Hand-over after the visit to a maker of small gearboxes

The customer loads and unloads machine tools by hand on two shifts and cannot find staff for it. He wants a small six-axis industrial robot arm, standing on the floor plinths that he already has. Our sales people see about 400 a year of the same arm. It is a middle-priced product.

What it must do:
- Carry 7 kg, gripper included, and reach 900 mm from its first axis to the wrist centre.
- Come back to a taught point within ±0.05 mm.
- Turn through at least 300° on its plinth.
- Without load, move at 200°/s or more in the three large joints and 340°/s or more in the three wrist joints.
- Stay up when the power is cut. If control of one of the three large joints is lost, the arm itself must end the movement.

What it must fit:
- The plinth top is 300 mm wide and 420 mm long, with four M12 threads on a 210 mm square. The square's centre is 150 mm from the front edge. The base and its sockets must stay over the plinth; cable plugs may overhang at the rear.
- Grippers have the ISO 9409-1-31.5-4-M5 pattern.
- Four 4 mm air lines and one eight-wire signal line must be available on the forearm. Nothing may hang outside between plinth and forearm, because trays would catch it.
- The hoist in the cell allows 65 kg.
- Supply is 220 V AC. The controller has its own cabinet. The hall is dry, and IP40 is enough.

We have the shop that any robot builder has: lathes, machining centres, grinding, sheet metal, painting and assembly. Around us are foundries, forges, moulders, extruders, platers and the usual dealers in drive parts.

## Design

**What 7 kg at full stretch asks of the shoulder**

I split the reach into an upper arm of 430 mm and a forearm of 435 mm, offset by 35 mm. The shoulder axis, J2, stands 45 mm ahead of J1. Stretched out, that gives 45 + 430 + √(435² + 35²) = 911 mm to the wrist centre. The tool face is 98 mm further.

The load alone asks 7 × 9.81 × 0.964 = 66 Nm of J2. The links add about 112 Nm by estimate, so the arm's own weight is the larger share. That decides much of what follows: aluminium links, and heavy motors close to the shoulder.

**Two cheeks instead of one**

An upper arm hung on one side of the turret is narrower. But one gear bearing then carries the whole sideways moment, and the harness competes with the motor for the same axis. I put the arm's root between two cheeks. One holds the J2 gear, the other a hollow pivot with a 110 × 140 mm ball bearing. The harness passes through the pivot's 100 mm bore. The price is a shoulder about 350 mm wide.

**Where the motors sit**

J1's motor could stand on its axis, but it would block the straight way up for the harness, which packs to about 20 mm. It stands 62.5 mm off centre in the base instead. A 15 mm belt drives a hollow shaft, and a sleeve with a 28 mm bore guards the leads.

J2's 750 W motor lies on its own axis in the arm's root and drives the gear directly.

J3's 400 W motor could sit at the elbow. At 1.6 kg that would cost J2 another 1.6 × 9.81 × 0.198 = 3.1 Nm, which J2 does not have. It sits 198 mm lower, under the fork, with a 12 mm belt.

The wrist joints have 100 W motors. J4's is in the elbow housing and J5's lies across the forearm's root, each with a 6 mm belt. J6's is in the wrist body, with direct drive.

**Reducers**

Planetary gearheads are cheaper. One arc minute of backlash at J2 moves the tool by 964 × 0.00029 = 0.28 mm, several times the ±0.05 mm allowed. All six joints therefore get strain wave units with their own crossed roller bearings: sizes 32, 32, 25, 20, 17 and 14.

**Torque, axis by axis**

Rated torque is the lesser of the gear's rating and 0.7 of the motor's torque through the ratio. The gear decides on every axis.

- J1: 178 Nm rated, 433 peak. It holds no weight. The stretched, loaded arm has an estimated 15.6 kg m², so the peak gives at most 433 / 15.6 = 28 rad/s². J2's peak and the arm's weight tilt J1's bearing with an estimated 480 Nm of the 580 it bears.
- J2: 178 rated, 459 peak. Holding takes an estimated 177.9 Nm.
- J3: 82 rated, 178 peak; holding takes an estimated 66.
- J4 and J5: 17 and 16.2 rated, 39 and 37 peak. The load asks 7 × 9.81 × 0.098 = 6.7 Nm.
- J6: 7 rated, 23 peak. It holds the load up to 7 / 68.7 = 0.10 m off its axis.

At peak torque the belts pull 215, 185, 55 and 45 N at J1, J3, J4 and J5, against 420, 335, 115 and 115 N allowed.

**Elbow, extension and forearm**

J4's gear belongs at the front, next to the forearm that it turns. Its twelve M3 screws go in from behind, through a 14 mm wall. If elbow and extension were one casting, no straight driver would reach them, because the elbow is closed at the rear. The 123 mm extension is therefore a separate piece, open at the rear, held by eight M5 screws, centred by J4's rear bearing plate and kept from turning by a dowel. The forearm is a fork, so the wrist is held on both sides and leads can pass through the undriven side.

**Castings at 400 a year**

Milling the links from solid turns most of the metal into chips, and dies for eleven castings are hard to pay back at this number. I choose sand castings in A356, heat-treated to T6, with 1° of draft and 2 mm of stock on machined faces. Flat covers and motor plates are laser-cut. Input shafts are turned in C45, with hardened, ground seal tracks. The tool flange and its hub are also C45, and the J5 bush and J2's motor adapter are turned in 6061.

**Ending a runaway**

J1 has a pin under a lug on the turret, at 142 mm radius, and a lever on the base that it meets at 175°. A rigid stop would put an unknown force into the cast lug. The lever's 13 mm square shank of mild steel bears the drive's peak, 433 / 0.142 = 3 kN, and twists at an estimated 4 to 7.5 kN. In 60° it should take up 170 J, where the loaded arm brings 148 J and the spinning parts of its drive about 57 J more. It is then renewed.

J2 and J3 meet urethane buffers 1.5 to 2° past their ranges. J4 to J6 have software limits only.

**One harness through five joints**

Leads run through J1, the J2 pivot, the J3 pivot, J4's cable tube and the J5 pivot, clamped or tied on both sides of each joint. The narrowest bore is 16 mm, and each motor plug passes a 13 mm hole, so the finished harness is drawn in with its plugs on. Four air tubes and the signal lead end at a port plate on the forearm. Sockets, and a battery board that keeps the encoders' count, sit on a panel at the rear of the base.

**Building and servicing**

The J1 drive is built on its plate and lowered into the base. Turret, upper arm and elbow follow, then the forearm with its wrist and extension. At J1, J3 and J4 a picked shim leaves 0.05 mm of end play on the input shaft. Belts are tensioned by sliding motor plates in slots. Every motor's plugs lie behind a cover. One battery cell can be changed while the other holds the count.

**Check against the brief**

- Payload 7 kg: to be tested at full stretch as a continuous load. With the load's centre right at the tool face J2 has only 0.1 Nm in reserve, and each centimetre further out adds 0.7 Nm. Any real gripper puts the centre further out, so J2 goes over its rated torque there, and every movement uses the peak. Closer in, the load is within the rating. The rating sets the gear's life, not what it can hold. With the centre 10 cm out J2 takes 177.9 + 6.9 = 185 Nm, and a gear that always ran so would still reach (178 / 185)³ = 0.89 of its rated life. The motor can hold 0.7 × 2.4 × 120 = 202 Nm. That is only 9% more, on estimated weights, so the motor's heat must be measured in this pose on the first arm.
- Reach 900 mm: met, 911 mm.
- ±0.05 mm: to be tested.
- Turn of 300°: met, 340°.
- Speeds: met without load; the slowest are J2 at 225°/s, against 200 asked, and J5 at 385°/s, against 340. Motor torque falls above 3000 rpm, so a loaded arm is slower.
- Staying up without power: every motor has a spring-applied brake; holding to be tested.
- Runaway: missed at J1 in the worst case, and at J2 and J3. The loaded, stretched arm brings 148 J at full speed. The motor's rotor, the J1 shaft and the wave generator act at J1 like an estimated 6 kg m² more, and bring 0.5 × 6 × 4.36² = 57 J. That makes 205 J against the lever's 170, even with the drive's power cut. A drive that still pushes with 3 kN adds about 110 J, since the pin moves some 36 mm while the lever turns through 60°. The lever's shank, with the journal and sleeve round it, must be thickened to take up over 205 + 110 = 315 J in the same 60°. Its force then rises to about 7.5 × 315 / 170 = 14 kN, too much for the lug as cast, so lug and pin must be strengthened too. So must the lever's blade, 12 mm wide and 10 mm high: it bends at about 235 × 10 × 12² / 4 = 85 Nm, and 14 kN at 12 mm from its root is 168 Nm. The buffers of J2 and J3 are to be tested; their energy is not worked out in full. The load alone brings J2's 0.5 × 7 × (0.964 × 3.93)² = 50 J, too much for 6 mm of urethane. At J3 the load alone brings 0.5 × 7 × (0.534 × 5.06)² = 26 J. If that squeezes the pad by a third, or 2 mm, the force is 13 kN on average, before arm and drive are counted: too much as well. J2 and J3 need stops with a longer stroke, sized for arm, load and drive, at some cost in range.
- Plinth: met. The base is 254 mm wide, on 300, and reaches 129 mm forward, of 150, and 237 mm back, of 420 − 150 = 270, sockets included. The foot has four 13 mm holes on the 210 mm square.
- Tool pattern: met. The flange has four M5 threads on a 31.5 mm circle, a 20 mm recess and a 5 mm pin hole.
- Air and signal lines, nothing outside: met. The port plate has four fittings for 4 mm tube and an eight-pole socket, and their lines run inside the links all the way.
- 65 kg: met by the 55 kg design mass. The link estimates add up to about 58 kg, so the first arm must be weighed.
- 220 V: met. All six motors are 220 V types, and their drives run on the 220 V mains.
- IP40: to be tested, but not as drawn. The gap between J1's plate and the turret's rim is 219 − 218 = 1 mm, as wide as the test wire, and leads to the harness. With any tolerance the wire can enter, so the gap must be narrowed or sealed first. The 5 mm hole for J2's zero pin also goes right through the turret's near cheek to the harness, and lies bare when the arm leans far forward, so it needs a removable plug.
- Middle price: not costed; castings, drive parts and shop hours must be priced before release.

Two more weak spots are known. The turret's far J2 ring is 16 mm thick as cast but fed through 8 mm, without a chill or riser, and the foundry must add one; this ring, the near cheek, the near shoulder cover, the upper arm, the fork cheek and the elbow cap should be sectioned or X-rayed on the first castings. The 37-pole power socket is full, with no spare pole.

The model that follows still has the 13 mm shank, the blade, lug and pin that go with it, the short buffers of J2 and J3, the 1 mm gap under the turret, and the open hole for J2's zero pin. I hold back its release until all of these are changed.

design.py (build123d, millimetres) builds the pieces and their assembly, and ends with product, the parts list, where each made piece names the folder of its shop programs. Its other words: bodies: what moves as one, the first standing still; joins: how the copies of a body hold; joints: a tree, each at 0 in the pose drawn; couples: gears, screws, belts and cables; cables: drawn only; order: each copy with the way it comes from, and how far; show: about six seconds of the product at work; stands: false if it is held, hung or bolted down; mounted: what a wall, door or bench holds; yearly: how many are made in a year; spec: the ratings, loads, sizes and flows of such a product; drives: what moves each axis; tools: tool points with their payload. Part 1 of 5:

FILE: design.py
import math
from functools import cache
from typing import NamedTuple

from build123d import *


# ---------------------------------------------------------------- axes
J2_X, J2_Z = 45, 405  # the shoulder, ahead of J1 and above the floor
UPPER_ARM, ELBOW_OFFSET, FOREARM = 430, 35, 435
HAND = 98
ELBOW_FRONT = 127  # from J3 to the extension
SHOULDER = Pos(J2_X, 0, J2_Z)
ELBOW = SHOULDER * Pos(0, 0, UPPER_ARM)
NECK = ELBOW * Pos(ELBOW_FRONT, 0, ELBOW_OFFSET)
WRIST = ELBOW * Pos(FOREARM, 0, ELBOW_OFFSET)
FLOOR = Location()
RANGE = {1: [-170, 170], 2: [-100, 135], 3: [-205, 68], 4: [-270, 270], 5: [-120, 120], 6: [-360, 360]}
OVERRUN = 1.5  # from the end of a range to its buffer

DRAFT = 1  # of the castings
LEAN = math.tan(math.radians(DRAFT))
STOCK = 2  # on cast faces that are machined
PLAY = 0.04  # on the diameter of a pilot
EASY = 0.16  # more, off a pilot that need not run true, or that a bearing centres
GAUGED = 0.02  # on the pilot that keeps the J2 gear in line with its motor and support bearing
PRESS = 0.03  # on a pin that is pressed in
TIGHT = 0.08  # on a seal or a plastic bush; rubber is drawn nearly as fitted
STRETCH = 0.03  # the share by which a rubber ring is smaller than its seat
SNUG = 0.02  # in a pulley's bore
DOWEL_SLIP = 0.03  # the holes that slide over a pair of dowels take an oversize reamer
N7, K7 = -0.02, -0.01  # on the seat of a large and of a small ball bearing
K5, SMALL_K5, JS6 = 0.01, 0.008, 0.005  # on the shaft in it
SLIP, END_FLOAT = 0.02, 0.4  # the second bearing of each axis slides on one ring, and stands clear of its shoulder
END_PLAY = 0.05  # on the input shafts of J1, J3 and J4 a shim is picked to fill that gap but for this, so that shoulders hold the wave generator both ways
LEAD = 0.5  # lead-in chamfer
GASKET = 0.5
NOTCH_R, SPOT = 4.8, 1.5  # cast room for an M4 head, and the depth of its spot face
PITCH = {3: 0.5, 4: 0.7, 5: 0.8, 6: 1.0, 8: 1.25, 12: 1.0}
CLEARANCE = {3: 3.4, 4: 4.5, 5: 5.5, 6: 6.6, 8: 9}
COUNTERBORE = {3: 6.5, 4: 8, 5: 9.5, 6: 11, 8: 15}
HEAD = {3: 5.5, 4: 7, 5: 8.5, 6: 10, 8: 13}
SUNK_LEAD = {3: 1.66, 4: 2.23}  # depth of a countersink
DRILL_POINT = 0.3  # height of a 118 degree point, in diameters
# An axis is at zero when a blade lies in both its notches (J1, J4, J5), a pin goes through both its holes (J2, J3), or the tool's pin hole stands at the adapter's notch (J6)
BLADE, BLADE_SEAT, ZERO_PIN = 3, 7, 5
# Urethane buffers on a steel back end the travel of J2 and J3
BUFFER, BUFFER_BACK, BUFFER_SCREWS = (50, 14, 8), 2, [(-18, 0), (18, 0)]


# ---------------------------------------------------------------- patterns and features
def ring(pcd, count, first=0, about=(0, 0)):
    turns = [math.radians(first + 360 * k / count) for k in range(count)]
    return [(about[0] + pcd / 2 * math.cos(t), about[1] + pcd / 2 * math.sin(t)) for t in turns]


def grid(us, vs):
    return [(u, v) for u in us for v in vs]


def both(size, about=0):
    return about - size, about + size


def on_x(x, side, points=((0, 0),)):
    """Spots (y, z) on a face that looks along +x or -x."""
    return [Plane((x, y, z), x_dir=(0, 1, 0), z_dir=(side, 0, 0)) for y, z in points]


def on_y(y, side, points=((0, 0),)):
    """Spots (x, z) on a face that looks along +y or -y."""
    return [Plane((x, y, z), x_dir=(1, 0, 0), z_dir=(0, side, 0)) for x, z in points]


def on_z(z, side, points=((0, 0),)):
    """Spots (x, y) on a face that looks up or down."""
    return [Plane((x, y, z), x_dir=(1, 0, 0), z_dir=(0, 0, side)) for x, y in points]


def on(plane, points, height=0):
    return [Plane(plane.from_local_coords((u, v, height)), x_dir=plane.x_dir, z_dir=plane.z_dir) for u, v in points]


def raised(spots, height):
    return [spot.offset(height) for spot in spots]


class Holes(NamedTuple):
    """Like holes. Each spot lies at the mouth, or where the screw's head bears, and looks out of the metal."""

    spots: list
    kind: str  # drill, tap, ream or seat
    d: float
    depth: float
    blind: bool = False
    head: float = 0  # a counterbore's diameter
    over: float = 0  # how far the counterbore or seat runs on above the spot
    lead: float = 0  # chamfer or countersink at the mouth


def clear(spots, screw, depth, over=0, lead=0):
    return Holes(spots, "drill", CLEARANCE[screw], depth, head=COUNTERBORE[screw] if over else 0, over=over, lead=lead)


def tapped(spots, screw, depth, blind=True, over=0):
    return Holes(spots, "tap", screw, depth, blind, head=COUNTERBORE[screw] if over else 0, over=over)


def reamed(spots, d, depth):
    return Holes(spots, "ream", d, depth, True, lead=0.3)


def seat(spots, d, depth, lead=LEAD, over=0):
    return Holes(spots, "seat", d, depth, lead=lead, over=over)


class Notch(NamedTuple):
    """A zero mark: a slot for the gauge blade. It starts at the spot's origin, and runs out of the metal along the spot's x."""

    spot: Plane
    depth: float = BLADE_SEAT
    length: float = 8


def rim_notch(spot, radius, angle):
    """In the edge of a face, so far from a spot and at an angle from its x."""
    way = spot.x_dir.rotate(Axis((0, 0, 0), spot.z_dir), angle)
    return Notch(Plane(spot.origin + way * radius, x_dir=way, z_dir=spot.z_dir))


def pilot_hole(holes):
    """Diameter and depth of what is drilled before the tap or reamer."""
    if holes.kind == "tap":
        return round(holes.d - PITCH[holes.d], 1), holes.depth + 3 * PITCH[holes.d]
    return (round(holes.d, 1) - (0.2 if holes.d <= 13 else 0.25), holes.depth + 1) if holes.kind == "ream" else (holes.d, holes.depth)


def lathe(points):
    """The solid that a profile (r, z) sweeps about z."""
    return Solid.revolve(Face(Wire.make_polygon([(r, 0, z) for r, z in points])), 360, Axis.Z)


def cut(*patterns):
    """Takes patterns of holes out of the piece that is being built."""
    for h in patterns:
        r, top = h.d / 2, h.over or 0.01
        mouth = [(h.head / 2, top), (h.head / 2, 0), (r, 0)] if h.head else [(r + h.lead, top), (r + h.lead, 0), (r, -h.lead)] if h.lead else [(r, top)]
        floor = [(r, -h.depth), (0, -h.depth)]
        if h.blind:
            d, depth = pilot_hole(h)
            floor = [(r, -h.depth), (d / 2, -h.depth), (d / 2, -depth), (0, -depth - DRILL_POINT * d)]
        tool = lathe([(0, top), *mouth, *floor])
        add([tool.moved(spot.location) for spot in h.spots], mode=Mode.SUBTRACT)


def mark(*notches):
    for n in notches:
        add(along_z(belted((0, 0, BLADE / 2), (n.length, 0, BLADE / 2)), -n.depth, 1).moved(n.spot.location), mode=Mode.SUBTRACT)


def turn(points, mode=Mode.ADD):
    """Revolves a profile (r, z) in the piece that is being built."""
    with BuildSketch(Plane.XZ) as profile:
        Polygon(*points, align=None)
    revolve(profile.sketch, Axis.Z, mode=mode)


def stepped(start, steps, inside=False):
    """One side of a turned profile, going up from z = start: each step is (diameter, z at which it ends). Edges that lead into a fit are chamfered."""
    points, way = [], 1 if inside else -1
    for k, (d, end) in enumerate(steps):
        r, low = d / 2, steps[k - 1][1] if k else start
        proud = lambda j: not 0 <= j < len(steps) or way * (steps[j][0] - d) >= 4 * LEAD
        points += [(r + way * LEAD, low), (r, low + LEAD)] if proud(k - 1) else [(r, low)]
        points += [(r, end - LEAD), (r + way * LEAD, end)] if proud(k + 1) else [(r, end)]
    return points


class Turned(NamedTuple):
    """A piece off the lathe: its outside and its bore as steps along z."""

    start: float
    outside: list
    bore: list = ()

    def profile(self):
        end = self.outside[-1][1]
        return stepped(self.start, self.outside) + (stepped(self.start, self.bore, True) if self.bore else [(0, self.start), (0, end)])[::-1]


def outline(points):
    """A face through points (u, v), or (u, v, radius) where the corner is rounded."""
    face = Face(Wire.make_polygon([p[:2] for p in points]))
    for u, v, radius in (p for p in points if len(p) > 2):
        face = face.fillet_2d(radius, [min(face.vertices(), key=lambda c: math.hypot(c.X - u, c.Y - v))])
    return face


def belted(*circles):
    """The face inside a string round circles (u, v, radius), listed anticlockwise; a radius of 0 is a corner."""
    runs = []
    for (u0, v0, r0), (u1, v1, r1) in zip(circles, circles[1:] + circles[:1]):
        normal = math.atan2(v1 - v0, u1 - u0) - math.acos((r0 - r1) / math.hypot(u1 - u0, v1 - v0))
        way = Vector(math.cos(normal), math.sin(normal))
        runs.append((Vector(u0, v0) + way * r0, Vector(u1, v1) + way * r1))
    edges = []
    for (a, b), (c, _) in zip(runs, runs[1:] + runs[:1]):
        edges += [Edge.make_line(a, b)] + ([Edge.make_tangent_arc(b, b - a, c)] if (c - b).length > 1e-6 else [])
    return Face(Wire(edges))


def disc(d, about=(0, 0)):
    return Face(Wire.make_circle(d / 2)).moved(Pos(*about))


def pane(us, vs, radius=0):
    corners = [(us[0], vs[0]), (us[1], vs[0]), (us[1], vs[1]), (us[0], vs[1])]
    return outline([(*c, radius) if radius else c for c in corners])


def barrel_blends(barrel, half, radius, way):
    """The two blends where a block, so wide to each side, leaves a barrel toward +x or -x."""
    centre = Vector(way * math.sqrt((barrel + radius - 0.3) ** 2 - (half + radius - 0.3) ** 2), half + radius - 0.3)
    corners = [(centre.X, half - 3), (centre.X, centre.Y), tuple(centre.normalized() * (barrel - 3))[:2], (way * math.sqrt((barrel - 3) ** 2 - (half - 3) ** 2), half - 3)]
    blend = outline(corners).cut(disc(2 * radius, (centre.X, centre.Y))).face()
    return [blend, blend.mirror(Plane.XZ)]


def along_x(face, x0, x1):
    """A face in (y, z), drawn out along x."""
    return Solid.extrude(face.moved(Plane.YZ.offset(x0).location), (x1 - x0, 0, 0))


def along_y(face, y0, y1):
    """A face in (x, z), drawn out along y."""
    return Solid.extrude(face.moved(Plane.XZ.offset(-y0).location), (0, y1 - y0, 0))


def along_z(face, z0, z1):
    return Solid.extrude(face.moved(Pos(0, 0, z0)), (0, 0, z1 - z0))


def drafted(face, plane, half):
    """A face on the parting plane, drawn out to both sides with draft."""
    upright = face if face.normal_at().Z > 0 else -face
    side = Solid.extrude_taper(upright, (0, 0, half), DRAFT)
    return side.fuse(side.mirror(Plane.XY)).solid().moved(plane.location)


def rim(solid, axis, at):
    """The edges that lie where the coordinate along an axis is +at or -at."""
    k = "XYZ".index(axis)
    return [e for e in solid.edges() if all(abs(abs(tuple(e @ t)[k]) - at) < 1e-3 for t in (0, 0.5, 1))]


# ---------------------------------------------------------------- bought units
# The gears have the outer sizes, pilots and bolt circles of their series; their wave generators are ordered bored to suit
class Gear(NamedTuple):
    """A hat-type strain wave unit with its crossed roller bearing; z runs from the flexspline's flange to the circular spline's face."""

    name: str
    ratio: int
    od: float
    ring: float  # length of the outer ring
    length: float
    pilot: float
    outer_pcd: float
    inner_pcd: float
    inner_screws: int
    screw: int
    thread: float  # depth of the inner threads
    wave_d: float
    wave_w: float
    bore: float
    wave_pcd: float  # of four M3 threads, if the shaft has a collar
    end_screw: int  # if the bore is blind, and a screw draws the shaft's end into it
    seal: tuple  # O-ring in the flexspline's flange: bore, cord
    face_seal: tuple  # O-ring in the circular spline's face
    grams: int

    @property
    def wave(self):
        return self.length - WAVE_SET - self.wave_w, self.length - WAVE_SET

    def inner_holes(self, first=0, about=(0, 0)):
        return ring(self.inner_pcd, self.inner_screws, first + 180 / self.inner_screws, about)


WAVE_SET, SLEEVE, GEAR_SCREWS, COLLAR = 2.5, 0.6, 12, 5
GEAR = {
    1: Gear("high-torque hollow strain wave reducer size 32, 100:1, bearing for 580 Nm of tilt", 100, 142, 26, 44, 110, 132, 100, 16, 5, 11, 80, 14, 44, 56, 0, (116, 2), (86, 1.5), 2850),
    2: Gear("high-torque strain wave reducer size 32, 120:1", 120, 142, 26, 44, 110, 132, 100, 16, 5, 11, 80, 14, 19, 0, 6, (116, 2), (86, 1.5), 2950),
    3: Gear("high-torque strain wave reducer size 25, 80:1", 80, 110, 22, 37, 85, 102, 77, 16, 4, 10, 62, 11, 18, 28, 0, (89, 1.5), (67, 1), 1310),
    4: Gear("flat hollow strain wave reducer size 20, 50:1", 50, 90, 14, 19, 69, 84, 61.4, 12, 3, 7, 50, 7.5, 25, 0, 0, (73, 1.5), (54, 1), 520),
    5: Gear("flat strain wave reducer size 17, 100:1", 100, 80, 14, 18.5, 59, 74, 52, 12, 3, 7, 42, 7, 8, 0, 3, (63, 1.5), (46, 0.8), 420),
}


class Motor(NamedTuple):
    """An AC servomotor; its flange face is at z = 0 and its shaft points to +z."""

    name: str
    frame: float
    corners: float  # over the flange's corners
    pcd: float
    screw: int
    screws: int
    flange: float
    pilot: float
    shaft: float
    reach: float
    case: float
    brake: float
    encoder: float
    grams: int

    def holes(self, about=(0, 0)):
        return ring(self.pcd, self.screws, 45, about)

    def outlets(self):
        """Where the power lead and the encoder lead leave their moulded grips, toward the encoder."""
        return [Vector(x, (self.frame + OUTLET) / 2, -self.case) for x in both(self.frame / 8)]


MOTOR_PILOT_H, FLAT, OUTLET = 2.5, 0.5, 7
FITTED = "with shaft oil seal, 24 V brake, 17-bit absolute encoder and flexing leads"
LARGE = Motor(f"AC servomotor 750 W 220 V 2.4 Nm, 80 frame, {FITTED}", 80, 104, 90, 6, 4, 8, 70, 19, 35, 80, 34, 24, 3000)
MEDIUM = Motor(f"AC servomotor 400 W 220 V 1.27 Nm, 60 frame, {FITTED}", 60, 80, 70, 5, 4, 6.5, 50, 14, 30, 66, 30, 20, 1600)
SMALL = Motor(f"AC servomotor 100 W 220 V 0.32 Nm, 40 frame, {FITTED}", 40, 54, 46, 4, 2, 5, 30, 8, 25, 50, 22, 18, 560)
MOTOR = {1: LARGE, 2: LARGE, 3: MEDIUM, 4: SMALL, 5: SMALL, 6: SMALL}


class Belt(NamedTuple):
    """A toothed belt and its two pulleys, the motor's first; that one has no outer flange, so the slack belt slides off it."""

    pitch: int
    length: int
    width: int
    teeth: tuple
    bores: tuple
    set_screws: tuple  # thread, length

    def od(self, k):
        return round(self.teeth[k] * self.pitch / math.pi - {5: 1.14, 3: 0.76}[self.pitch], 2)

    @property
    def wide(self):
        return self.width + 3


# At the joints' peak torques the belts pull 215, 185, 55 and 45 N; GT3 belts of these widths bear 420, 335, 115 and 115 N
BELT = {
    1: Belt(5, 295, 15, (32, 36), (19, 40), (5, 6)),
    3: Belt(5, 500, 12, (18, 22), (14, 12), (4, 4)),
    4: Belt(3, 216, 6, (26, 44), (8, 25), (3, 5)),
    5: Belt(3, 312, 6, (26, 24), (8, 8), (3, 5)),
}
HUB = 0.5  # of a pulley, on each side
# Leads, over their braid: a motor's power lead, the encoder and user leads and the air tubes, the earth lead
POWER_D, LEAD_D, EARTH_D = {1: 6, 2: 6, 3: 5.5, 4: 4.5, 5: 4.5, 6: 4.5}, 4, 2.5
# Ball bearings: bore, outside, width, outside of the inner ring, grams
BEARING = {"688": (8, 16, 5, 10.6, 4), "6902": (15, 28, 7, 19.2, 16), "6805": (25, 37, 7, 28.8, 22), "6808": (40, 52, 7, 43.8, 33), "6809": (45, 58, 7, 49.2, 40),
           "6812": (60, 78, 10, 65.8, 105), "6822": (110, 140, 16, 119.6, 500)}
# Shaft seals keep the grease in the gears: shaft, seat, width. Their tracks are induction hardened and plunge ground, and no ring is pressed over them
SEAL = {1: (42, 52, 4), 3: (15, 21, 3), 4: (28, 35, 4), 5: (8, 12, 3)}
SEAL_RUBBER = {1: "FKM", 3: "NBR", 4: "NBR", 5: "NBR"}  # J1's lip runs at 9.3 m/s, the others under 5

# ---------------------------------------------------------------- base and J1, from the floor
BASE_R, BASE_TOP, BASE_WALL, BASE_BLEND = 126, 211, 8, 6
FOOT_HALF, FOOT_T, FOOT_PITCH, FOOT_HOLE = 127, 15, 210, 13
BASE_MOUTH, BASE_STEP_D = 218, 242  # the openings above and below, and their steps
BASE_LEDGE, BASE_SILL = 184, 14
BOX_REAR, BOX_HALF, BOX_Z, BOX_WALL = -215, 70, (13, 196), 7
SIDE_X, SIDE_Z, SIDE_Y, SIDE_T = (-203, -123), (36, 164), 75, 2
PANEL_HALF, PANEL_Z, PANEL_T, PANEL_LAND = 62, (24, 188), 3, 12
BOTTOM_Z, BOTTOM_T = 5, 2
DECK_Z = (183, 202, 218)  # the J1 plate's underside, its seat and its top
J1_MOTOR_X, J1_MOTOR_Z, J1_PLATE_T, J1_PULLEY_Z, J1_GEAR_Z = 62.5, 145, 8, 163, 194
J1_TOP, J1_WAVE_Z = J1_GEAR_Z + GEAR[1].length, J1_GEAR_Z + GEAR[1].wave[0]
J1_POSTS = grid((55, 80), both(54))
J1_BEARING_Z = (DECK_Z[0] + SEAL[1][2] + 0.5, J1_TOP)
J1_ZERO = 135
# At 175 degrees the turret's pin meets the stop's lever, and its lug passes over it. The lever's journal is greased and free; its square shank of mild steel is held only at its lower end.
# It bears the drive's peak torque (3 kN at the pin); in an overrun it twists at 4 to 7.5 kN, and in 60 degrees takes up 170 J, where the stretched arm brings 81, or 148 with its load.
# The lever is then renewed
LUG_R, STOP_X, STOP_POST_D, STOP_HUB_D, STOP_FOOT_D, STOP_FOOT, STOP_TOP = 142, -168, 19, 26, 28, 12, 228
STOP_SLEEVE_D, STOP_SQUARE, STOP_BLADE = 26, 13, (34, 12)  # the blade: reach of its tip's centre, width
STOP_Z = (152, 165, 190)  # the sleeve's end, and the ends of the length that twists
STOP_WASHER = (18, 6.4, 1.6)  # under the sleeve; its screw draws the lever down on the foot
BASE_RING, BOTTOM_RING = ring(230, 12, 15), ring(230, 6, 30)
SIDE_SCREWS = grid((SIDE_X[0] + 5, SIDE_X[1] - 5), (SIDE_Z[0] + 5, sum(SIDE_Z) / 2, SIDE_Z[1] - 5))
PANEL_SCREWS = grid(both(PANEL_HALF - 5), (PANEL_Z[0] + 6, sum(PANEL_Z) / 2, PANEL_Z[1] - 6))
STOP_SCREWS = grid((18,), both(19))  # from the stop's axis
BASE_EARTH, BOX_FLOOR, EARTH_LAND = (-165, -36), BOX_Z[0] + BOX_WALL + 1, 5.5  # the earth stud in the box's floor
BASE_HOLES = {
    "deck": seat(on_z(BASE_TOP - 0.2, 1), BASE_STEP_D + PLAY, BASE_TOP - 0.2 - DECK_Z[1]),
    "deck screws": tapped(on_z(DECK_Z[1], 1, BASE_RING), 5, 12),
    "stop": tapped(on_z(BOX_Z[1], 1, [(STOP_X + x, y) for x, y in STOP_SCREWS]), 8, BOX_Z[1] - BASE_LEDGE, False),
    "sleeve": seat(on_z(BOX_Z[1], 1, [(STOP_X, 0)]), STOP_SLEEVE_D, BOX_Z[1] - BASE_LEDGE),
    "earth": tapped(on_z(BOX_FLOOR - EARTH_LAND, -1, [BASE_EARTH]), 5, EARTH_LAND, False, over=4),
    "bottom": seat(on_z(0, -1), BASE_STEP_D, BOTTOM_Z),
    "bottom screws": tapped(on_z(BOTTOM_Z, -1, BOTTOM_RING), 4, BASE_SILL - BOTTOM_Z, False),
    "bolts": Holes(on_z(0, -1, grid(both(FOOT_PITCH / 2), both(FOOT_PITCH / 2))), "drill", FOOT_HOLE, FOOT_T + 1),
    "dowels": reamed(on_z(0, -1, [(FOOT_PITCH / 2, y) for y in both(85)]), 8, 8),
    "near": tapped(on_y(-SIDE_Y, -1, SIDE_SCREWS), 3, 7),
    "far": tapped(on_y(SIDE_Y, 1, SIDE_SCREWS), 3, 7),
    "panel": tapped(on_x(BOX_REAR, -1, PANEL_SCREWS), 4, 8),
}
# On the connector panel, as (y, z)
# Box-mount sockets to MIL-DTL-5015 size 28 and MIL-DTL-26482 size 16: place, barrel, flange, pitch of the screws; one barrel size for front and rear
SOCKETS, SOCKET_DEPTH = [((-20, 64), 41.3, 50.8, 39.7), ((30, 64), 25.4, 31, 24.6)], 12
AIR_INLETS = grid((-38, -22), (100, 116))
USER_SOCKET, USER_D, EARTH_STUD = (6, 106), 12, (34, 106)
BOARD_SIZE, BOARD_T, BOARD_Z, BOARD_LIFT, BOARD_PLUG = (88, 48), 1.6, 149, 8, (37, 0)
CELL_X, CELL_Y = 20, 9  # the plus ends of the two AA holders
HOLDER_PEGS = [(CELL_X - x, y + side * CELL_Y) for x, y in ((2.75, -6), (49.23, 6)) for side in (-1, 1)]
BOARD_HOLES = grid(both(BOARD_SIZE[0] / 2 - 4), both(BOARD_SIZE[1] / 2 - 4))
BOARD_POSTS = [(y, BOARD_Z + z) for y, z in BOARD_HOLES]
PANEL_X = BOX_REAR - GASKET  # its inner face
LUG_T, LUG_ARM, LUG_H, LOCK_T = 0.8, 11, 9, 0.6  # the earth lead's lug, and the serrated washer under it
# The harness is clamped on both sides of J1 to J5, by padded clips that are a little smaller than its leads pack, or by ties
CLIP_WALL, CLIP_W, CLIP_EAR, CLIP_T = 1.5, 12, 8, 2
BASE_CLIP_D, BASE_CLIP_X = 19, -60
BASE_CLIP_EAR = BASE_CLIP_D / 2 + CLIP_EAR  # from the harness to the clip's screw
TIE_W, TIE_T = 3.6, 1.2
# Each motor's two plugs lie side by side, and are tied to a bracket; J4's to the motor itself
BRACKET_T, BRACKET_REACH, J1_PLUG_X = 3, 20, -85
# Hexagon spacers: thread, length
BASE_POST, HARNESS_POST, J1_SPACER = (4, 100), (4, 140), (6, DECK_Z[0] - J1_MOTOR_Z - J1_PLATE_T)

DECK = Turned(DECK_Z[0], [(210, DECK_Z[1]), (BASE_STEP_D - EASY, BASE_TOP), (2 * BASE_R, DECK_Z[2])], [(SEAL[1][1], J1_BEARING_Z[0]), (58 + N7, J1_GEAR_Z), (GEAR[1].od + PLAY, DECK_Z[2])])
DECK_NOTCH = rim_notch(on_z(DECK_Z[2], 1)[0], BASE_R - 1, J1_ZERO)
DECK_HOLES = {
    "base": clear(on_z(DECK_Z[2] - 6, 1, BASE_RING), 5, DECK_Z[2] - 6 - DECK_Z[1], over=6),
    "gear": tapped(on_z(J1_GEAR_Z, 1, ring(GEAR[1].outer_pcd, GEAR_SCREWS)), 5, J1_GEAR_Z - DECK_Z[0], False),
    "posts": tapped(on_z(DECK_Z[0], -1, J1_POSTS), 6, 12),
    "clip": tapped(on_z(DECK_Z[0], -1, [(BASE_CLIP_X, BASE_CLIP_EAR)]), 4, 7),
    "bracket": tapped(on_z(DECK_Z[0], -1, [(J1_PLUG_X, -BRACKET_REACH)]), 4, 7),
}
J1_SHAFT = Turned(J1_PULLEY_Z, [(BELT[1].bores[1], J1_PULLEY_Z + BELT[1].wide + HUB), (SEAL[1][0], J1_BEARING_Z[0]), (45 + K5, J1_BEARING_Z[0] + 7), (49, J1_WAVE_Z - COLLAR), (64, J1_WAVE_Z),
                                (44 - PLAY, J1_BEARING_Z[1]), (40 + K5, J1_BEARING_Z[1] + 7)], [(34, J1_BEARING_Z[1] + 7)])

# ---------------------------------------------------------------- turret and J2, from the floor
RIM_Z = (219, 231)
SHOULDER_R, CHEEK_Y, FLOOR_Z = 97, 99, 280
# Sections of the neck: z, rear, front, half width, fullness
NECK_ROWS = [(229, -120, 120, 118, 2.2), (246, -117, 119, 121, 2.45), (263, -113, 118, 129, 2.85), (280, -107, 116, 137, 3.3), (305, -96, 114, 148, 4.2),
             (330, -84, 117, 158, 5.3), (355, -70, 125, 166, 6.4), (380, -58, 136, 172, 7.4), (J2_Z, J2_X - SHOULDER_R, J2_X + SHOULDER_R, 176, 8.2)]
SEAT_Y, SEAT_TILT = 140, 7  # the covers' seats, at the height of J2
COVER_H, COVER_FLAT, COVER_FLAT_UP, COVER_WALL, COVER_LAND, COVER_LIP = 24, 78, 6, 4, 11, 2.5
COVER_BEAD, COVER_BEAD_IN = 4, 0.5  # where the dome runs out flat, its rim ends in a round bead, which seats the lower screws
PLATEAU_R, PLATEAU_H = 71, 3  # it rises from a crease round the flat
COVER_SCREW_PLACES, COVER_SCREW_IN, COVER_BOSS = (1, 12, 23, 30, 34, 39), 6, 5  # places in 48ths of a turn
RIM_W, SILL_RIB = 15, 22  # inward from the rim's edge: the rim is even all round, and a rib rises from the lug to the front sill; both feed the casting
WEB_Z, CUP_D, CUP_WALL, HUB_D, TURRET_WALL = J1_TOP + 10, 122, 9, 120, 8
LID_D, LID_T = 140, 2
LUG_W, LUG_TOP, LUG_BLEND, PIN_D, PIN_L, PIN_SHANK = 24, 238, 10, 13, 10, 11
MARK_HALF, MARK_Y, MARK_Z = 18, 131, (221, 237)
J2_FACE_Y = 95  # the circular spline's face
J2_BACK_Y = J2_FACE_Y + GEAR[2].length
J2_LEDGE_Y, J2_BOSS_Y, J2_BOSS_D, J2_BORE = J2_BACK_Y - GEAR[2].ring, 120, 154, 122
J2_AT = (J2_X, J2_Z)
LID_RING, SLEEVE_RING = ring(131, 6), ring(62, 3, -math.degrees(math.acos(2 * BASE_CLIP_EAR / 62)))
TURRET_EARTH = ring(82, 1, 222)
J2_ZERO = (164, 1, 190)  # behind the near cover
POINTER_X, POINTER_Y, POINTER_HALF, POINTER_TOP = J2_X + 22, CHEEK_Y + 12, 7, J2_Z + 100  # a grooved pad on the far cheek shows the zero of J2 from outside
POINTER_NOTCH = Notch(Plane((POINTER_X, POINTER_Y + 1, POINTER_TOP), x_dir=(0, -1, 0), z_dir=(0, 0, 1)), 2.5, 18)
TURRET_NOTCH = rim_notch(on_z(RIM_Z[0], -1)[0], BASE_R - 1, -J1_ZERO)
SLEEVE_TOP = WEB_Z + 2
J1_SLEEVE = Turned(J1_PULLEY_Z - 10, [(32, WEB_Z - 2.5), (47 - 0.1, WEB_Z), (70, SLEEVE_TOP)], [(28, WEB_Z - 1), (32, SLEEVE_TOP)])
# The pin is set in from below with retaining compound. The stop's lever limits its load to 7.5 kN: the lug's eye then sees 135 MPa of its 230, and the pin half of what bends it
STOP_PIN = Turned(RIM_Z[0] - PIN_L, [(PIN_D, RIM_Z[0]), (PIN_SHANK - SLIP, LUG_TOP - 1)])
WAIST_X = (-87, 32)  # the upper arm's rear and front


def buffer_seat(link, face):
    """The seat of the buffer that a face of a link meets."""
    return Plane(link * face.location * Pos(0, 0, BUFFER[2]) * Rot(180, 0, 0))


def buffer_threads(seats, depth, blind=True):
    return tapped([spot for plane in seats for spot in on(plane, BUFFER_SCREWS)], 4, depth, blind)


# On the sills of the turret's opening
J2_BUFFERS = [buffer_seat(SHOULDER * Rot(0, RANGE[2][0] - OVERRUN, 0), on_x(WAIST_X[0], -1, [(0, 168)])[0]), buffer_seat(SHOULDER * Rot(0, RANGE[2][1] + OVERRUN, 0), on_x(WAIST_X[1], 1, [(0, 140)])[0])]


def cheek_seat(side):
    """The seat of a shoulder cover, with its origin on J2; it leans out at the top."""
    tilt = math.radians(SEAT_TILT)
    return Plane((J2_X, side * SEAT_Y, J2_Z), x_dir=(-side, 0, 0), z_dir=(0, side * math.cos(tilt), -math.sin(tilt)))


def cheek_holes(side):
    return {
        "bore": seat(on_y(side * J2_LEDGE_Y, side, [J2_AT]), J2_BORE, J2_LEDGE_Y - CHEEK_Y),
        "pilot": seat(on_y(side * J2_BOSS_Y, side, [J2_AT]), GEAR[2].od + PLAY, J2_BOSS_Y - J2_LEDGE_Y, over=STOCK + 1),
        "screws": tapped(on_y(side * J2_LEDGE_Y, side, ring(GEAR[2].outer_pcd, GEAR_SCREWS, about=J2_AT)), 5, J2_LEDGE_Y - CHEEK_Y, False),
        "lifting": tapped(on_y(side * 88, side, grid(both(80), (245,))) + on_y(side * 92, side, grid(both(80), (261,))), 6, 9, over=30),
        "mark": tapped(on_y(side * MARK_Y, side, grid(both(10), (sum(MARK_Z) / 2,))), 5, 8),
    }


TURRET_HOLES = {
    "pilot": seat(on_z(J1_TOP - 2, -1), GEAR[1].pilot + PLAY, 2),
    "bearing": seat(on_z(J1_TOP, -1), 52 + SLIP, J1_BEARING_Z[1] + 7 + END_FLOAT - J1_TOP),
    "bore": seat(on_z(J1_BEARING_Z[1] + 7, -1), 47, WEB_Z - J1_BEARING_Z[1] - 7, lead=0),
    "gear": clear(on_z(J1_TOP, -1, GEAR[1].inner_holes()), 5, WEB_Z - J1_TOP),
    "sleeve": tapped(on_z(WEB_Z, 1, SLEEVE_RING), 3, 7),
    "earth": tapped(on_z(WEB_Z, 1, TURRET_EARTH), 4, 6),
    "pin": Holes(on_z(RIM_Z[0], -1, [(LUG_R, 0)]), "ream", PIN_SHANK, LUG_TOP - RIM_Z[0] + 0.5, lead=0.3),
    "zero": Holes(on_y(-CHEEK_Y - TURRET_WALL, -1, ring(*J2_ZERO, J2_AT)), "ream", ZERO_PIN, TURRET_WALL + 1),
    "buffers": buffer_threads(J2_BUFFERS, 8),
    "web": seat(on_z(WEB_Z + STOCK, 1), 112, STOCK, lead=0),
    "lid": seat(on_z(FLOOR_Z, 1), LID_D + 1, LID_T, lead=0),
    "lid screws": tapped(on_z(FLOOR_Z - LID_T, 1, LID_RING), 3, 7),
}

# ---------------------------------------------------------------- upper arm and J3, from J2
ROOT_R, ROOT_UNDER_R, ROOT_HALF, ROOT_BLEND, THROAT_R = 95, 76, 97, 8, 80
WAIST_HALF, WAIST_R, ARM_WALL = 66, 8, 7
FORK_R, FORK_IN, FORK_OUT, FORK_EDGE, FORK_RIM = 75, 65, 122, 81, 2.5
SLANT_Z = (188, 252)  # where the fork widens
CROTCH = [(WAIST_X[1], 225), (17, 258), (9, 271)]
CROTCH_REAR = [(-140, 238), (-73, 269, 20)]  # it falls away, so that the forearm folds back
JOINT_Y = -50  # the removable cheek's joint
ARM_COVER_T, ARM_COVER_Z, ARM_LAND = 3, 260, 10
ARM_MID = sum(WAIST_X) / 2
J3_AT, J3_MOTOR_AT = (0, UPPER_ARM), (ARM_MID, 232)
ADAPTER_Y, ADAPTER_D, ADAPTER_RING = 79, 140, ring(128, 12, 15)
J3_FACE_Y, J3_FLOOR_Y, J3_MOTOR_Y, J3_PLATE_T, J3_PULLEY_Y = 59, 71, 57, 6, 72
J3_BACK_Y = J3_FACE_Y - GEAR[3].length
J3_BEARING_Y = (J3_BACK_Y - 8, J3_FACE_Y + 1)
J3_PLATE_SCREWS = grid(both(39, ARM_MID), (211, 226))
CHEEK_SCREWS, CHEEK_DOWELS = grid(both(50, ARM_MID), (198, 220)), grid(both(50, ARM_MID), (209,))
ARM_COVER_SCREWS = [(0, UPPER_ARM + 70), (-70, UPPER_ARM), (70, UPPER_ARM), (-76, 352), (52, 352), (-81, 284), (35, 284)]
NEAR_COVER_SCREWS = ARM_COVER_SCREWS + [(-22, ARM_COVER_Z + 5)]
SLANT_ANGLE = math.atan2(FORK_OUT - WAIST_HALF, SLANT_Z[1] - SLANT_Z[0])
# The far cheek's machined slant: u along -x, v up the slope from its upper edge
SLANT = Plane((0, FORK_OUT, SLANT_Z[1] + 2.5), x_dir=(-1, 0, 0), z_dir=(0, math.cos(SLANT_ANGLE), -math.sin(SLANT_ANGLE)))
SLANT_L, SLANT_SCREWS = 80, grid(both(52, -ARM_MID), (-18, -62))
ROOT_BLOCK_TURN, ROOT_BLOCK_Y = -62, 52
ROOT_BLOCK = Plane(Vector(ROOT_UNDER_R - 1, ROOT_BLOCK_Y, 0).rotate(Axis.Y, -ROOT_BLOCK_TURN), x_dir=(0, 1, 0), z_dir=Vector(1, 0, 0).rotate(Axis.Y, -ROOT_BLOCK_TURN))
BLOCK, BLOCK_SCREWS = (32, 24, 18), [(u, 0) for u in both(9)]
MARK_BLOCK, MARK_SCREWS = (28, 12, 9), [(u, 0) for u in both(9)]
J3_ZERO = (-5, -64)  # from J3, behind the belt cover
EXTENSION_L, SPINE_H = 123, (75, 64)  # the extension's half height at its root and its front
SPINE_SLOPE = math.degrees(math.atan2(SPINE_H[0] - SPINE_H[1], EXTENSION_L))


def spine(along):
    """A spot on top of the extension, from the elbow's front face."""
    return Plane(Vector(0, 0, SPINE_H[0]) + Vector(along, 0, 0).rotate(Axis.Y, SPINE_SLOPE), x_dir=(0, 1, 0), z_dir=Vector(0, 0, 1).rotate(Axis.Y, SPINE_SLOPE))


J3_REAR_BUFFER = buffer_seat(Pos(0, 0, UPPER_ARM) * Rot(0, RANGE[3][0] - OVERRUN, 0) * Pos(ELBOW_FRONT, 0, ELBOW_OFFSET), spine(20))
POINTER_WAY = Vector(POINTER_X - J2_X, 0, math.sqrt(ROOT_R**2 - (POINTER_X - J2_X) ** 2)).normalized()  # to the dot that stands at the pad's groove
ARM_HOLES = {
    "bearing": seat(on_y(-ROOT_HALF, -1), 140 + N7, 16),
    "shoulder": seat(on_y(16 - ROOT_HALF, -1), 128, 9, lead=0),
    "joint": tapped(on_y(JOINT_Y, -1, CHEEK_SCREWS), 5, 12),
    "dowels": reamed(on_y(JOINT_Y, -1, CHEEK_DOWELS), 5, 7),
    "pilot": seat(on_y(J3_FACE_Y - 2, -1, [J3_AT]), GEAR[3].pilot + PLAY, 2),
    "input": seat(on_y(J3_FACE_Y, -1, [J3_AT]), 28 + SLIP, J3_BEARING_Y[1] + 7 + END_FLOAT - J3_FACE_Y),
    "adapter": seat(on_y(ROOT_HALF, 1), ADAPTER_D, ROOT_HALF - ADAPTER_Y),
    "ledge": seat(on_y(ADAPTER_Y, 1), 116, 14, lead=0),
    "adapter screws": tapped(on_y(ADAPTER_Y, 1, ADAPTER_RING), 5, 14, False),
    "seal": seat(on_y(J3_FLOOR_Y, 1, [J3_AT]), SEAL[3][1], J3_FLOOR_Y - J3_BEARING_Y[1] - 7),
    "gear": clear(on_y(J3_FLOOR_Y - 4.5, 1, GEAR[3].inner_holes(about=J3_AT)), 4, J3_FLOOR_Y - 4.5 - J3_FACE_Y, over=4.5),
    "plate": tapped(on_y(J3_MOTOR_Y, 1, J3_PLATE_SCREWS), 6, 12, False),
    "cover": tapped(on_y(FORK_OUT, 1, ARM_COVER_SCREWS), 3, 6),
    "slant": tapped(on(SLANT, SLANT_SCREWS), 3, 6),
    "block": tapped(on(ROOT_BLOCK, BLOCK_SCREWS), 4, 8, False),
    "J2 zero": reamed(on_y(-ROOT_HALF, -1, ring(*J2_ZERO)), ZERO_PIN, 8),
    "J3 zero": Holes(on_y(FORK_IN - 1, -1, [(J3_ZERO[0], UPPER_ARM + J3_ZERO[1])]), "ream", ZERO_PIN, J3_FLOOR_Y - FORK_IN + 2),
    "buffer": buffer_threads([J3_REAR_BUFFER], 8),
    "pointer": Holes([Plane(POINTER_WAY * (ROOT_R + 0.3) + Vector(0, ROOT_HALF - 7, 0), z_dir=POINTER_WAY)], "drill", 2.5, 1.5, True),
}
ELBOW_HALF = 62
SNOUT_Y, SNOUT_D = 10 - ELBOW_HALF, 60 - SLIP  # the cheek's hollow pivot
CHEEK_CLIP_D, CHEEK_CLIP_Z, CHEEK_POST, CHEEK_EARTH = 16, UPPER_ARM - 85, (4, 15), (-36, UPPER_ARM - 115)
J3_PLUG_Z, J3_PLUG_POST = 306, (4, 30)
CHEEK_HOLES = {
    "clip": tapped(on_y(-J3_FLOOR_Y, -1, [(CHEEK_CLIP_D / 2 + CLIP_EAR, CHEEK_CLIP_Z)]), 4, J3_FLOOR_Y - FORK_IN, False),
    "bracket": tapped(on_y(-J3_FLOOR_Y, -1, [(ARM_MID - BRACKET_REACH, J3_PLUG_Z)]), 4, J3_FLOOR_Y - FORK_IN, False),
    "earth": tapped(on_y(-J3_FLOOR_Y, -1, [CHEEK_EARTH]), 4, J3_FLOOR_Y - FORK_IN, False),
    "joint": clear(on_y(JOINT_Y - 10, -1, CHEEK_SCREWS), 5, 10, over=42),
    "dowels": reamed(on_y(JOINT_Y, 1, CHEEK_DOWELS), 5 + DOWEL_SLIP, 6),
    "cover": tapped(on_y(-FORK_OUT, -1, NEAR_COVER_SCREWS), 3, 6),
}
# A plate behind the J2 motor carries the arm's clip and the motor's plugs, so that only the harness crosses the joint; the turret's clip stands on the pivot
HARNESS_POSTS, ROOT_CLIP, J2_PLUGS = ring(98, 2), (BASE_CLIP_EAR, 28), Pos(-28, -10) * Rot(0, 0, -65)
PIVOT_CLIP, PIVOT_POST = (-24, -49), (4, 8)
ADAPTER = Turned(ADAPTER_Y, [(ADAPTER_D - PLAY, ROOT_HALF)], [(LARGE.pilot + PLAY, J2_FACE_Y), (GEAR[2].pilot + GAUGED, ROOT_HALF)])
ADAPTER_HOLES = {
    "arm": clear(on_z(ADAPTER_Y + 10, 1, ADAPTER_RING), 5, 10, over=ROOT_HALF - ADAPTER_Y - 10),
    "gear": clear(on_z(J2_FACE_Y - 10, -1, GEAR[2].inner_holes()), 5, 10, over=J2_FACE_Y - 10 - ADAPTER_Y),
    "motor": tapped(on_z(ADAPTER_Y, -1, LARGE.holes()), 6, 10),
    "posts": tapped(on_z(ADAPTER_Y, -1, HARNESS_POSTS), 4, 7),
}
GEAR_CAP = Turned(J2_BACK_Y - 1.5, [(GEAR[2].wave_d, J2_BACK_Y), (GEAR[2].od, J2_BACK_Y + 5)])
GEAR_CAP_HOLES = clear(on_z(J2_BACK_Y + 5, 1, ring(GEAR[2].outer_pcd, GEAR_SCREWS)), 5, 5)
J2_PIVOT = Turned(ROOT_HALF - 16, [(110 - SLIP, ROOT_HALF + END_FLOAT), (118, J2_LEDGE_Y), (GEAR[2].od - EASY, J2_LEDGE_Y + 8)], [(100, J2_LEDGE_Y + 8)])
J2_PIVOT_HOLES = clear(on_z(J2_LEDGE_Y + 8, 1, ring(GEAR[2].outer_pcd, GEAR_SCREWS)), 5, 8)
J2_PIVOT_THREAD = tapped(on_z(J2_LEDGE_Y + 8, 1, [PIVOT_CLIP]), 4, 7)
J3_WAVE_Y = J3_BACK_Y + GEAR[3].wave[0]
J3_SHAFT = Turned(J3_BEARING_Y[0], [(15 + JS6, J3_BEARING_Y[0] + 7), (18, J3_WAVE_Y - COLLAR), (36, J3_WAVE_Y), (18 - PLAY, J3_BEARING_Y[1]), (15 + JS6, J3_BEARING_Y[1] + 7),
                                    (SEAL[3][0] - PLAY, J3_PULLEY_Y - HUB), (BELT[3].bores[1], J3_PULLEY_Y + BELT[3].wide)])

# ---------------------------------------------------------------- elbow housing and cap, from J3
ELBOW_R, ELBOW_WALL, ELBOW_FACE, ELBOW_EDGE, ELBOW_ROUND = 73, 7, 75, 3, 6
SEAM_TILT, SEAM_Z = 13, 84  # the cap's seat, and its height over J3
SEAM = Plane((0, 0, SEAM_Z), x_dir=Vector(1, 0, 0).rotate(Axis.Y, -SEAM_TILT), z_dir=Vector(0, 0, 1).rotate(Axis.Y, -SEAM_TILT))
SEAM_U, MOUTH_U, MOUTH_HALF = (-72, 113), (-62, 101), 49
CAP_TOP, CAP_R, CAP_BROW, CAP_WALL, CAP_LIP = 139, 48, (73, 106, 118), 4.5, 5
CAP_SCREWS = grid((-52, 17, 103), both(56)) + [(106, 0)]
SCOOP_U, SCOOP_V, SCOOP_R = 73, 53, 12  # in the cap's front corners; they lean with the cap's pull
DRUM_Y, DRUM_D, DRUM_BORE = J3_BACK_Y - 11, 126, 116  # round the J3 gear
DRUM_BLEND = 4  # behind and below, the drum is one with the wall; the core between them ends in noses of this radius
J4_MOTOR_UP, J4_MOTOR_X, J4_PULLEY_X, SMALL_PLATE_T, SMALL_PLATE_PITCH = 55, 74, 89, 5, 54
J4_AT, FRONT_WALL, J4_PLATE_D = (0, ELBOW_OFFSET), 12, 88
J4_POSTS = grid(both(SMALL_PLATE_PITCH / 2), (ELBOW_OFFSET + J4_MOTOR_UP,))
J4_SPACER_D, J4_SPACER_HEAD, NECK_DOWEL = 14, (16, 3), (0, -62)
ELBOW_CLIP_D, ELBOW_CLIP_R, ELBOW_RISE, ELBOW_EARTH = CHEEK_CLIP_D, 19, 40, (-6, 25)  # the harness rises at this angle from J3 to J4
ELBOW_CLIP_SCREW = tuple(Vector(ELBOW_CLIP_R, -ELBOW_CLIP_D / 2 - CLIP_EAR).rotate(Axis.Z, ELBOW_RISE))[:2]
EXTENSION_RING = ring(136, 4, 36) + ring(136, 4, 54)
CHIN = 112  # where the underside leaves the front face's foot
CHIN_TURN = math.degrees(math.atan2(ELBOW_OFFSET - ELBOW_FACE, CHIN) + math.asin(ELBOW_R / math.hypot(CHIN, ELBOW_OFFSET - ELBOW_FACE)))
CHIN_BLOCK = Plane(Vector(82, 0, 1.5 - ELBOW_R).rotate(Axis.Y, -CHIN_TURN), x_dir=(0, 1, 0), z_dir=Vector(0, 0, -1).rotate(Axis.Y, -CHIN_TURN))
CHIN_SEAT = pane(both(BLOCK[0] / 2 + 4), both(BLOCK[1] / 2 + 4), 3.5)
ELBOW_HOLES = {
    "drum": seat(on_y(ELBOW_HALF, 1), DRUM_BORE, ELBOW_HALF - J3_BACK_Y - 4),
    "pilot": seat(on_y(J3_BACK_Y + 4, 1), GEAR[3].od + PLAY, 4, lead=0),
    "input": seat(on_y(J3_BACK_Y, 1), 28 + SLIP, J3_BACK_Y - J3_BEARING_Y[0]),
    "relief": seat(on_y(J3_BEARING_Y[0], 1), 24, 0.5, lead=0),
    "gear": tapped(on_y(J3_BACK_Y, 1, ring(GEAR[3].outer_pcd, GEAR_SCREWS)), 4, J3_BACK_Y - DRUM_Y, False),
    "bearing": seat(on_y(-ELBOW_HALF, -1), 78 + N7, 10),
    "shoulder": seat(on_y(SNOUT_Y, -1), 72, 4, lead=0),
    "neck": seat(on_x(ELBOW_FRONT, 1, [J4_AT]), J4_PLATE_D + PLAY, FRONT_WALL),
    "extension": tapped(on_x(ELBOW_FRONT, 1, [(y, z + ELBOW_OFFSET) for y, z in EXTENSION_RING]), 5, 11),
    "posts": Holes(on_x(ELBOW_FRONT - J4_SPACER_HEAD[1] - 0.5, 1, J4_POSTS), "ream", J4_SPACER_D, FRONT_WALL - 2, head=J4_SPACER_HEAD[0] + 0.5, over=J4_SPACER_HEAD[1] + 0.5),
    "dowel": reamed(on_x(ELBOW_FRONT, 1, [(NECK_DOWEL[0], NECK_DOWEL[1] + ELBOW_OFFSET)]), 8, 7),
    "zero": reamed(on_y(ELBOW_HALF, 1, [J3_ZERO]), ZERO_PIN, 4),
    "clip": tapped(on_y(DRUM_Y, -1, [ELBOW_CLIP_SCREW]), 4, 6),
    "earth": tapped(on_y(DRUM_Y, -1, [ELBOW_EARTH]), 4, 6),
    "cap": tapped(on(SEAM, CAP_SCREWS), 4, 8),
    "block": tapped(on(CHIN_BLOCK, BLOCK_SCREWS), 4, 8, False),
}
CAP_HOLES = clear(on_z(CAP_LIP, 1, CAP_SCREWS), 4, CAP_LIP, over=SPOT + 0.5)
# The J4 motor's plate stands on two posts, which take their height from the machined front face; each bears on 84 mm2 round its slot
J4_SPACER_SEAT = ELBOW_HOLES["posts"].spots[0].origin.X
J4_SPACER = Turned(J4_MOTOR_X + SMALL_PLATE_T, [(J4_SPACER_D - 1, ELBOW_FRONT - FRONT_WALL), (J4_SPACER_D + PRESS, J4_SPACER_SEAT), (J4_SPACER_HEAD[0], J4_SPACER_SEAT + J4_SPACER_HEAD[1])])

# ---------------------------------------------------------------- extension and J4, from the elbow's front face
COLLAR_R, COLLAR_T, RIB_BLEND, CORE_WALL = 76, 14, 5, 6
CORE_R, SPINE_HALF, FLANK_HALF, FLANK_H = (60, 56), (31, 28), (ELBOW_HALF, 59.5), (34, 31)  # at the root and at the front
J4_BACK_X = EXTENSION_L + 4  # the flexspline's flange
J4_FACE_X = J4_BACK_X - GEAR[4].length
J4_WALL_X, J4_BEARING_X = J4_FACE_X - 14, (-28.5, J4_FACE_X - 8)
J4_PLATE_RING = ring(79, 4, 45)
SPINE_MARK, J4_ZERO_R = spine(40), 60
EXTENSION_NOTCH = rim_notch(on_x(EXTENSION_L, 1)[0], J4_ZERO_R, 90)
J3_FRONT_BUFFER = Plane(Rot(180, 0, 0) * spine(70).location * Pos(0, 0, -3) * Rot(0, 0, 90))  # it meets the upper arm at 70 degrees
BUFFER_POCKET = pane(both(BUFFER[0] / 2 + 1.5), both(BUFFER[1] / 2 + 1.5), 3.5)
EXTENSION_HOLES = {
    "plate": seat(on_x(0, -1), J4_PLATE_D + PLAY, 6),
    "bore": seat(on_x(6, -1), 70, 10, lead=0),
    "wall": seat(on_x(J4_WALL_X - STOCK, -1), 69, STOCK, lead=0),
    "plate screws": tapped(on_x(6, -1, J4_PLATE_RING), 4, 10, False),
    "elbow": clear(on_x(10, 1, EXTENSION_RING), 5, 10, over=COLLAR_T - 10),
    "recess": seat(on_x(EXTENSION_L, 1), 94, EXTENSION_L - J4_FACE_X - 1.5),
    "pilot": seat(on_x(J4_FACE_X + 1.5, 1), GEAR[4].pilot + PLAY, 1.5),
    "bearing": seat(on_x(J4_FACE_X, 1), 37 + SLIP, J4_FACE_X - J4_BEARING_X[1] + END_FLOAT),
    "seal": seat(on_x(J4_BEARING_X[1] - END_FLOAT, 1), SEAL[4][1], J4_BEARING_X[1] - END_FLOAT - J4_WALL_X, lead=0.3),
    "gear": clear(on_x(J4_FACE_X, 1, GEAR[4].inner_holes()), 3, J4_FACE_X - J4_WALL_X),
    "mark": tapped(on(SPINE_MARK, MARK_SCREWS), 3, 10, False),
    "dowel": reamed(on_x(0, -1, [NECK_DOWEL]), 8, 8),
    "buffer": buffer_threads([J3_FRONT_BUFFER], 9, False),
}
J4_WAVE_X = J4_BACK_X - GEAR[4].wave[0]
# The rear bearing slides on, up to the shaft's shoulder, and the pulley's hub stands behind it; a V-ring on the nose seals against the cable tube's flange
V_RING_SEAT, V_RING = 23.5, (4, 6, 6.7)  # its section: height, fitted width, free width
J4_SHAFT = Turned(J4_PULLEY_X - ELBOW_FRONT, [(25 - SLIP, J4_BEARING_X[0] + 7), (SEAL[4][0], J4_BEARING_X[1]), (25 + K5, J4_WAVE_X), (V_RING_SEAT, J4_WAVE_X + 5)], [(21, J4_WAVE_X + 5)])
J4_PLATE = Turned(J4_BEARING_X[0], [(46, -5), (J4_PLATE_D - PLAY, 6)], [(37 + K7, J4_BEARING_X[0] + 7), (33, 6)])
J4_PLATE_HOLES = clear(on_z(-5, -1, J4_PLATE_RING), 4, 11)
# The tube guards the harness from the shaft that spins round it, and ends in a tongue to which the harness is tied
TUBE_D, TUBE_BORE, TUBE_PILOT, TUBE_RING = 20, 17.5, 22, ring(40, 3, 90)
ROOT_WALL, TONGUE, TUBE_BUSH = 9, 6, (24, 5, 3)  # the bush on its rear end: outside, seat, lip
J4_TUBE = Turned(J4_SHAFT.start - 8, [(TUBE_D, J4_WAVE_X + V_RING[1]), (49, J4_BACK_X), (TUBE_PILOT - PLAY, J4_BACK_X + ROOT_WALL + TONGUE)], [(TUBE_BORE, J4_BACK_X + ROOT_WALL + TONGUE)])
J4_TUBE_HOLES = clear(on_z(J4_BACK_X - 3, -1, TUBE_RING), 3, 3, lead=SUNK_LEAD[3])

# ---------------------------------------------------------------- forearm and J5, from the wrist centre
FORE_ROOT = ELBOW_FRONT + EXTENSION_L + 1 - FOREARM
FORE_H, FORE_TIP_R, FORE_CREST = 63, 50, 52  # half height at the root, the prongs' ends, where the chamfer begins
FORE_SIDE, FORE_SIDE_H, FORE_SIDE_TIP = 66.5, 56, (-10, 0, 44)
FORE_GAP, FORE_GAP_X, FORE_BROW = 44.5, -72, (-100, 33)
FORE_COVER_T, FORE_COVER_REAR, FORE_COVER_R = 3, -165, 12
FORE_COVER_SCREWS = [(x, side * z) for x, z in ((-155, 46), (-75, 41), (10, 32)) for side in (-1, 1)]
FORE_ROOM_X, FORE_FLOOR = (FORE_ROOT + 3 + ROOT_WALL, -80), 50.5
J5_FACE_Y, J5_MOTOR_X, J5_MOTOR_Y, J5_PULLEY_Y, J5_BORE, J5_BOSS_D = 43, -118.5, 40.5, 56.5, 45, 60
J5_BACK_Y = J5_FACE_Y - GEAR[5].length
J5_POSTS = grid((J5_MOTOR_X,), both(SMALL_PLATE_PITCH / 2))
J5_PIVOT_RING = ring(42, 4, 45)
PORT_X, PORT_HALF, PORT_Z, PORT_T = (-172, -112), 36, 61, 8
PORT_SCREWS = grid((PORT_X[0] + 5, PORT_X[1] - 5), both(PORT_HALF - 5))
PORT_SOCKET, PORT_FITTINGS = (-146, -8), [(-127, y) for y in (-16.5, -5.5, 5.5, 16.5)]
FORE_MARK = Plane((-146, -45, PORT_Z), x_dir=(1, 0, 0), z_dir=(0, 0, 1))
PRONG_PAD = (10, 53)  # round the J5 notches: length, top
FORE_NOTCHES = [Notch(Plane((FORE_ROOT + BLADE_SEAT - BLADE / 2, 0, PORT_Z), x_dir=(-1, 0, 0), z_dir=(0, 0, 1)), PORT_Z - J4_ZERO_R + BLADE / 2)]
FORE_NOTCHES += [Notch(Plane((0, side * (FORE_GAP - 3), PRONG_PAD[1]), x_dir=(0, side, 0), z_dir=(0, 0, 1)), 3, 14) for side in (-1, 1)]
FORE_CLIP_D, FORE_CLIP, FORE_EARTH = 8, (-52, 13), (-155, 33)
FORE_PLUG_X, FORE_PLUG_Z, FORE_BRACKET_SCREWS = -122, FORE_CLIP[1] + FORE_CLIP_D / 2 + CLIP_EAR, grid((-75,), both(7))
J5_SPLINE_RING = GEAR[5].inner_holes(15)
FOREARM_HOLES = {
    "pilot": seat(on_x(FORE_ROOT, -1), GEAR[4].od + PLAY, 3),
    "gear": tapped(on_x(FORE_ROOT + 3, -1, ring(GEAR[4].outer_pcd, GEAR_SCREWS)), 3, 10),
    "tube": seat(on_x(FORE_ROOT + 3, -1), TUBE_PILOT + PLAY, FORE_ROOM_X[0] - FORE_ROOT - 3),
    "tube screws": tapped(on_x(FORE_ROOT + 3, -1, TUBE_RING), 3, 6),
    "bush face": seat(on_y(FORE_FLOOR + STOCK, 1), 59, STOCK, lead=0, over=FORE_SIDE - FORE_FLOOR),
    "bush": seat(on_y(FORE_FLOOR, 1), J5_BORE + PLAY, FORE_FLOOR - J5_FACE_Y),
    "bush screws": clear(on_y(FORE_FLOOR, 1, J5_SPLINE_RING), 3, FORE_FLOOR - J5_FACE_Y),
    "posts": tapped(on_y(J5_MOTOR_Y, 1, J5_POSTS), 4, 8, False),
    "far cover": tapped(on_y(FORE_SIDE, 1, FORE_COVER_SCREWS), 3, 6),
    "pivot face": seat(on_y(-FORE_FLOOR - STOCK, -1), 52, STOCK, lead=0),
    "pivot": seat(on_y(-FORE_FLOOR, -1), 32 + PLAY, FORE_FLOOR - FORE_GAP),
    "pivot screws": tapped(on_y(-FORE_FLOOR, -1, J5_PIVOT_RING), 3, FORE_FLOOR - FORE_GAP, False),
    "near cover": tapped(on_y(-FORE_SIDE, -1, FORE_COVER_SCREWS), 3, 6),
    "ports": tapped(on_z(PORT_Z, 1, PORT_SCREWS), 4, 11, False),
    "mark": tapped(on(FORE_MARK, MARK_SCREWS), 3, 6),
    "clip": tapped(on_y(-FORE_FLOOR - STOCK, -1, [FORE_CLIP]), 3, FORE_FLOOR + STOCK - FORE_GAP, False),
    "bracket": tapped(on_y(-FORE_FLOOR - STOCK, -1, FORE_BRACKET_SCREWS), 3, 6),
    "earth": tapped(on_y(J5_MOTOR_Y + STOCK, 1, [FORE_EARTH]), 4, 8 + STOCK, False),
}
J5_BEARING_Y = (J5_FACE_Y - 1.5, J5_PULLEY_Y - 5.5)
J5_BUSH = Turned(J5_BEARING_Y[0], [(J5_BORE, FORE_FLOOR), (58, FORE_FLOOR + 3), (24, J5_BEARING_Y[1] + 5)], [(16 + K7, J5_BEARING_Y[0] + 5), (SEAL[5][1], J5_BEARING_Y[1]), (16 + K7, J5_BEARING_Y[1] + 5)])
J5_BUSH_HOLES = clear(on_z(FORE_FLOOR + 3, 1, J5_SPLINE_RING), 3, 3)
J5_COLLAR_GAP = 0.3  # the screw draws the shaft's end onto the floor of the wave generator's bore, and the collar stands clear
J5_SHAFT = Turned(J5_BACK_Y + GEAR[5].wave[0], [(GEAR[5].bore - PLAY, J5_BACK_Y + GEAR[5].wave[1] + J5_COLLAR_GAP), (10, J5_BEARING_Y[0]), (8 + SMALL_K5, J5_BEARING_Y[0] + 5),
                                                (SEAL[5][0] - SLIP, J5_PULLEY_Y + BELT[5].wide)])
PIVOT_BUSH = (19, 16, 22, 1.5)  # lines the pivot: outside, bore, flange and its thickness
J5_PIVOT = Turned(J5_FACE_Y - 7, [(25 - SLIP, J5_FACE_Y + END_FLOAT), (28, FORE_GAP), (32, FORE_FLOOR), (50, FORE_FLOOR + 3)], [(PIVOT_BUSH[0], FORE_FLOOR + 3)])
J5_PIVOT_HOLES = clear(on_z(FORE_FLOOR + 3, 1, J5_PIVOT_RING), 3, 3)
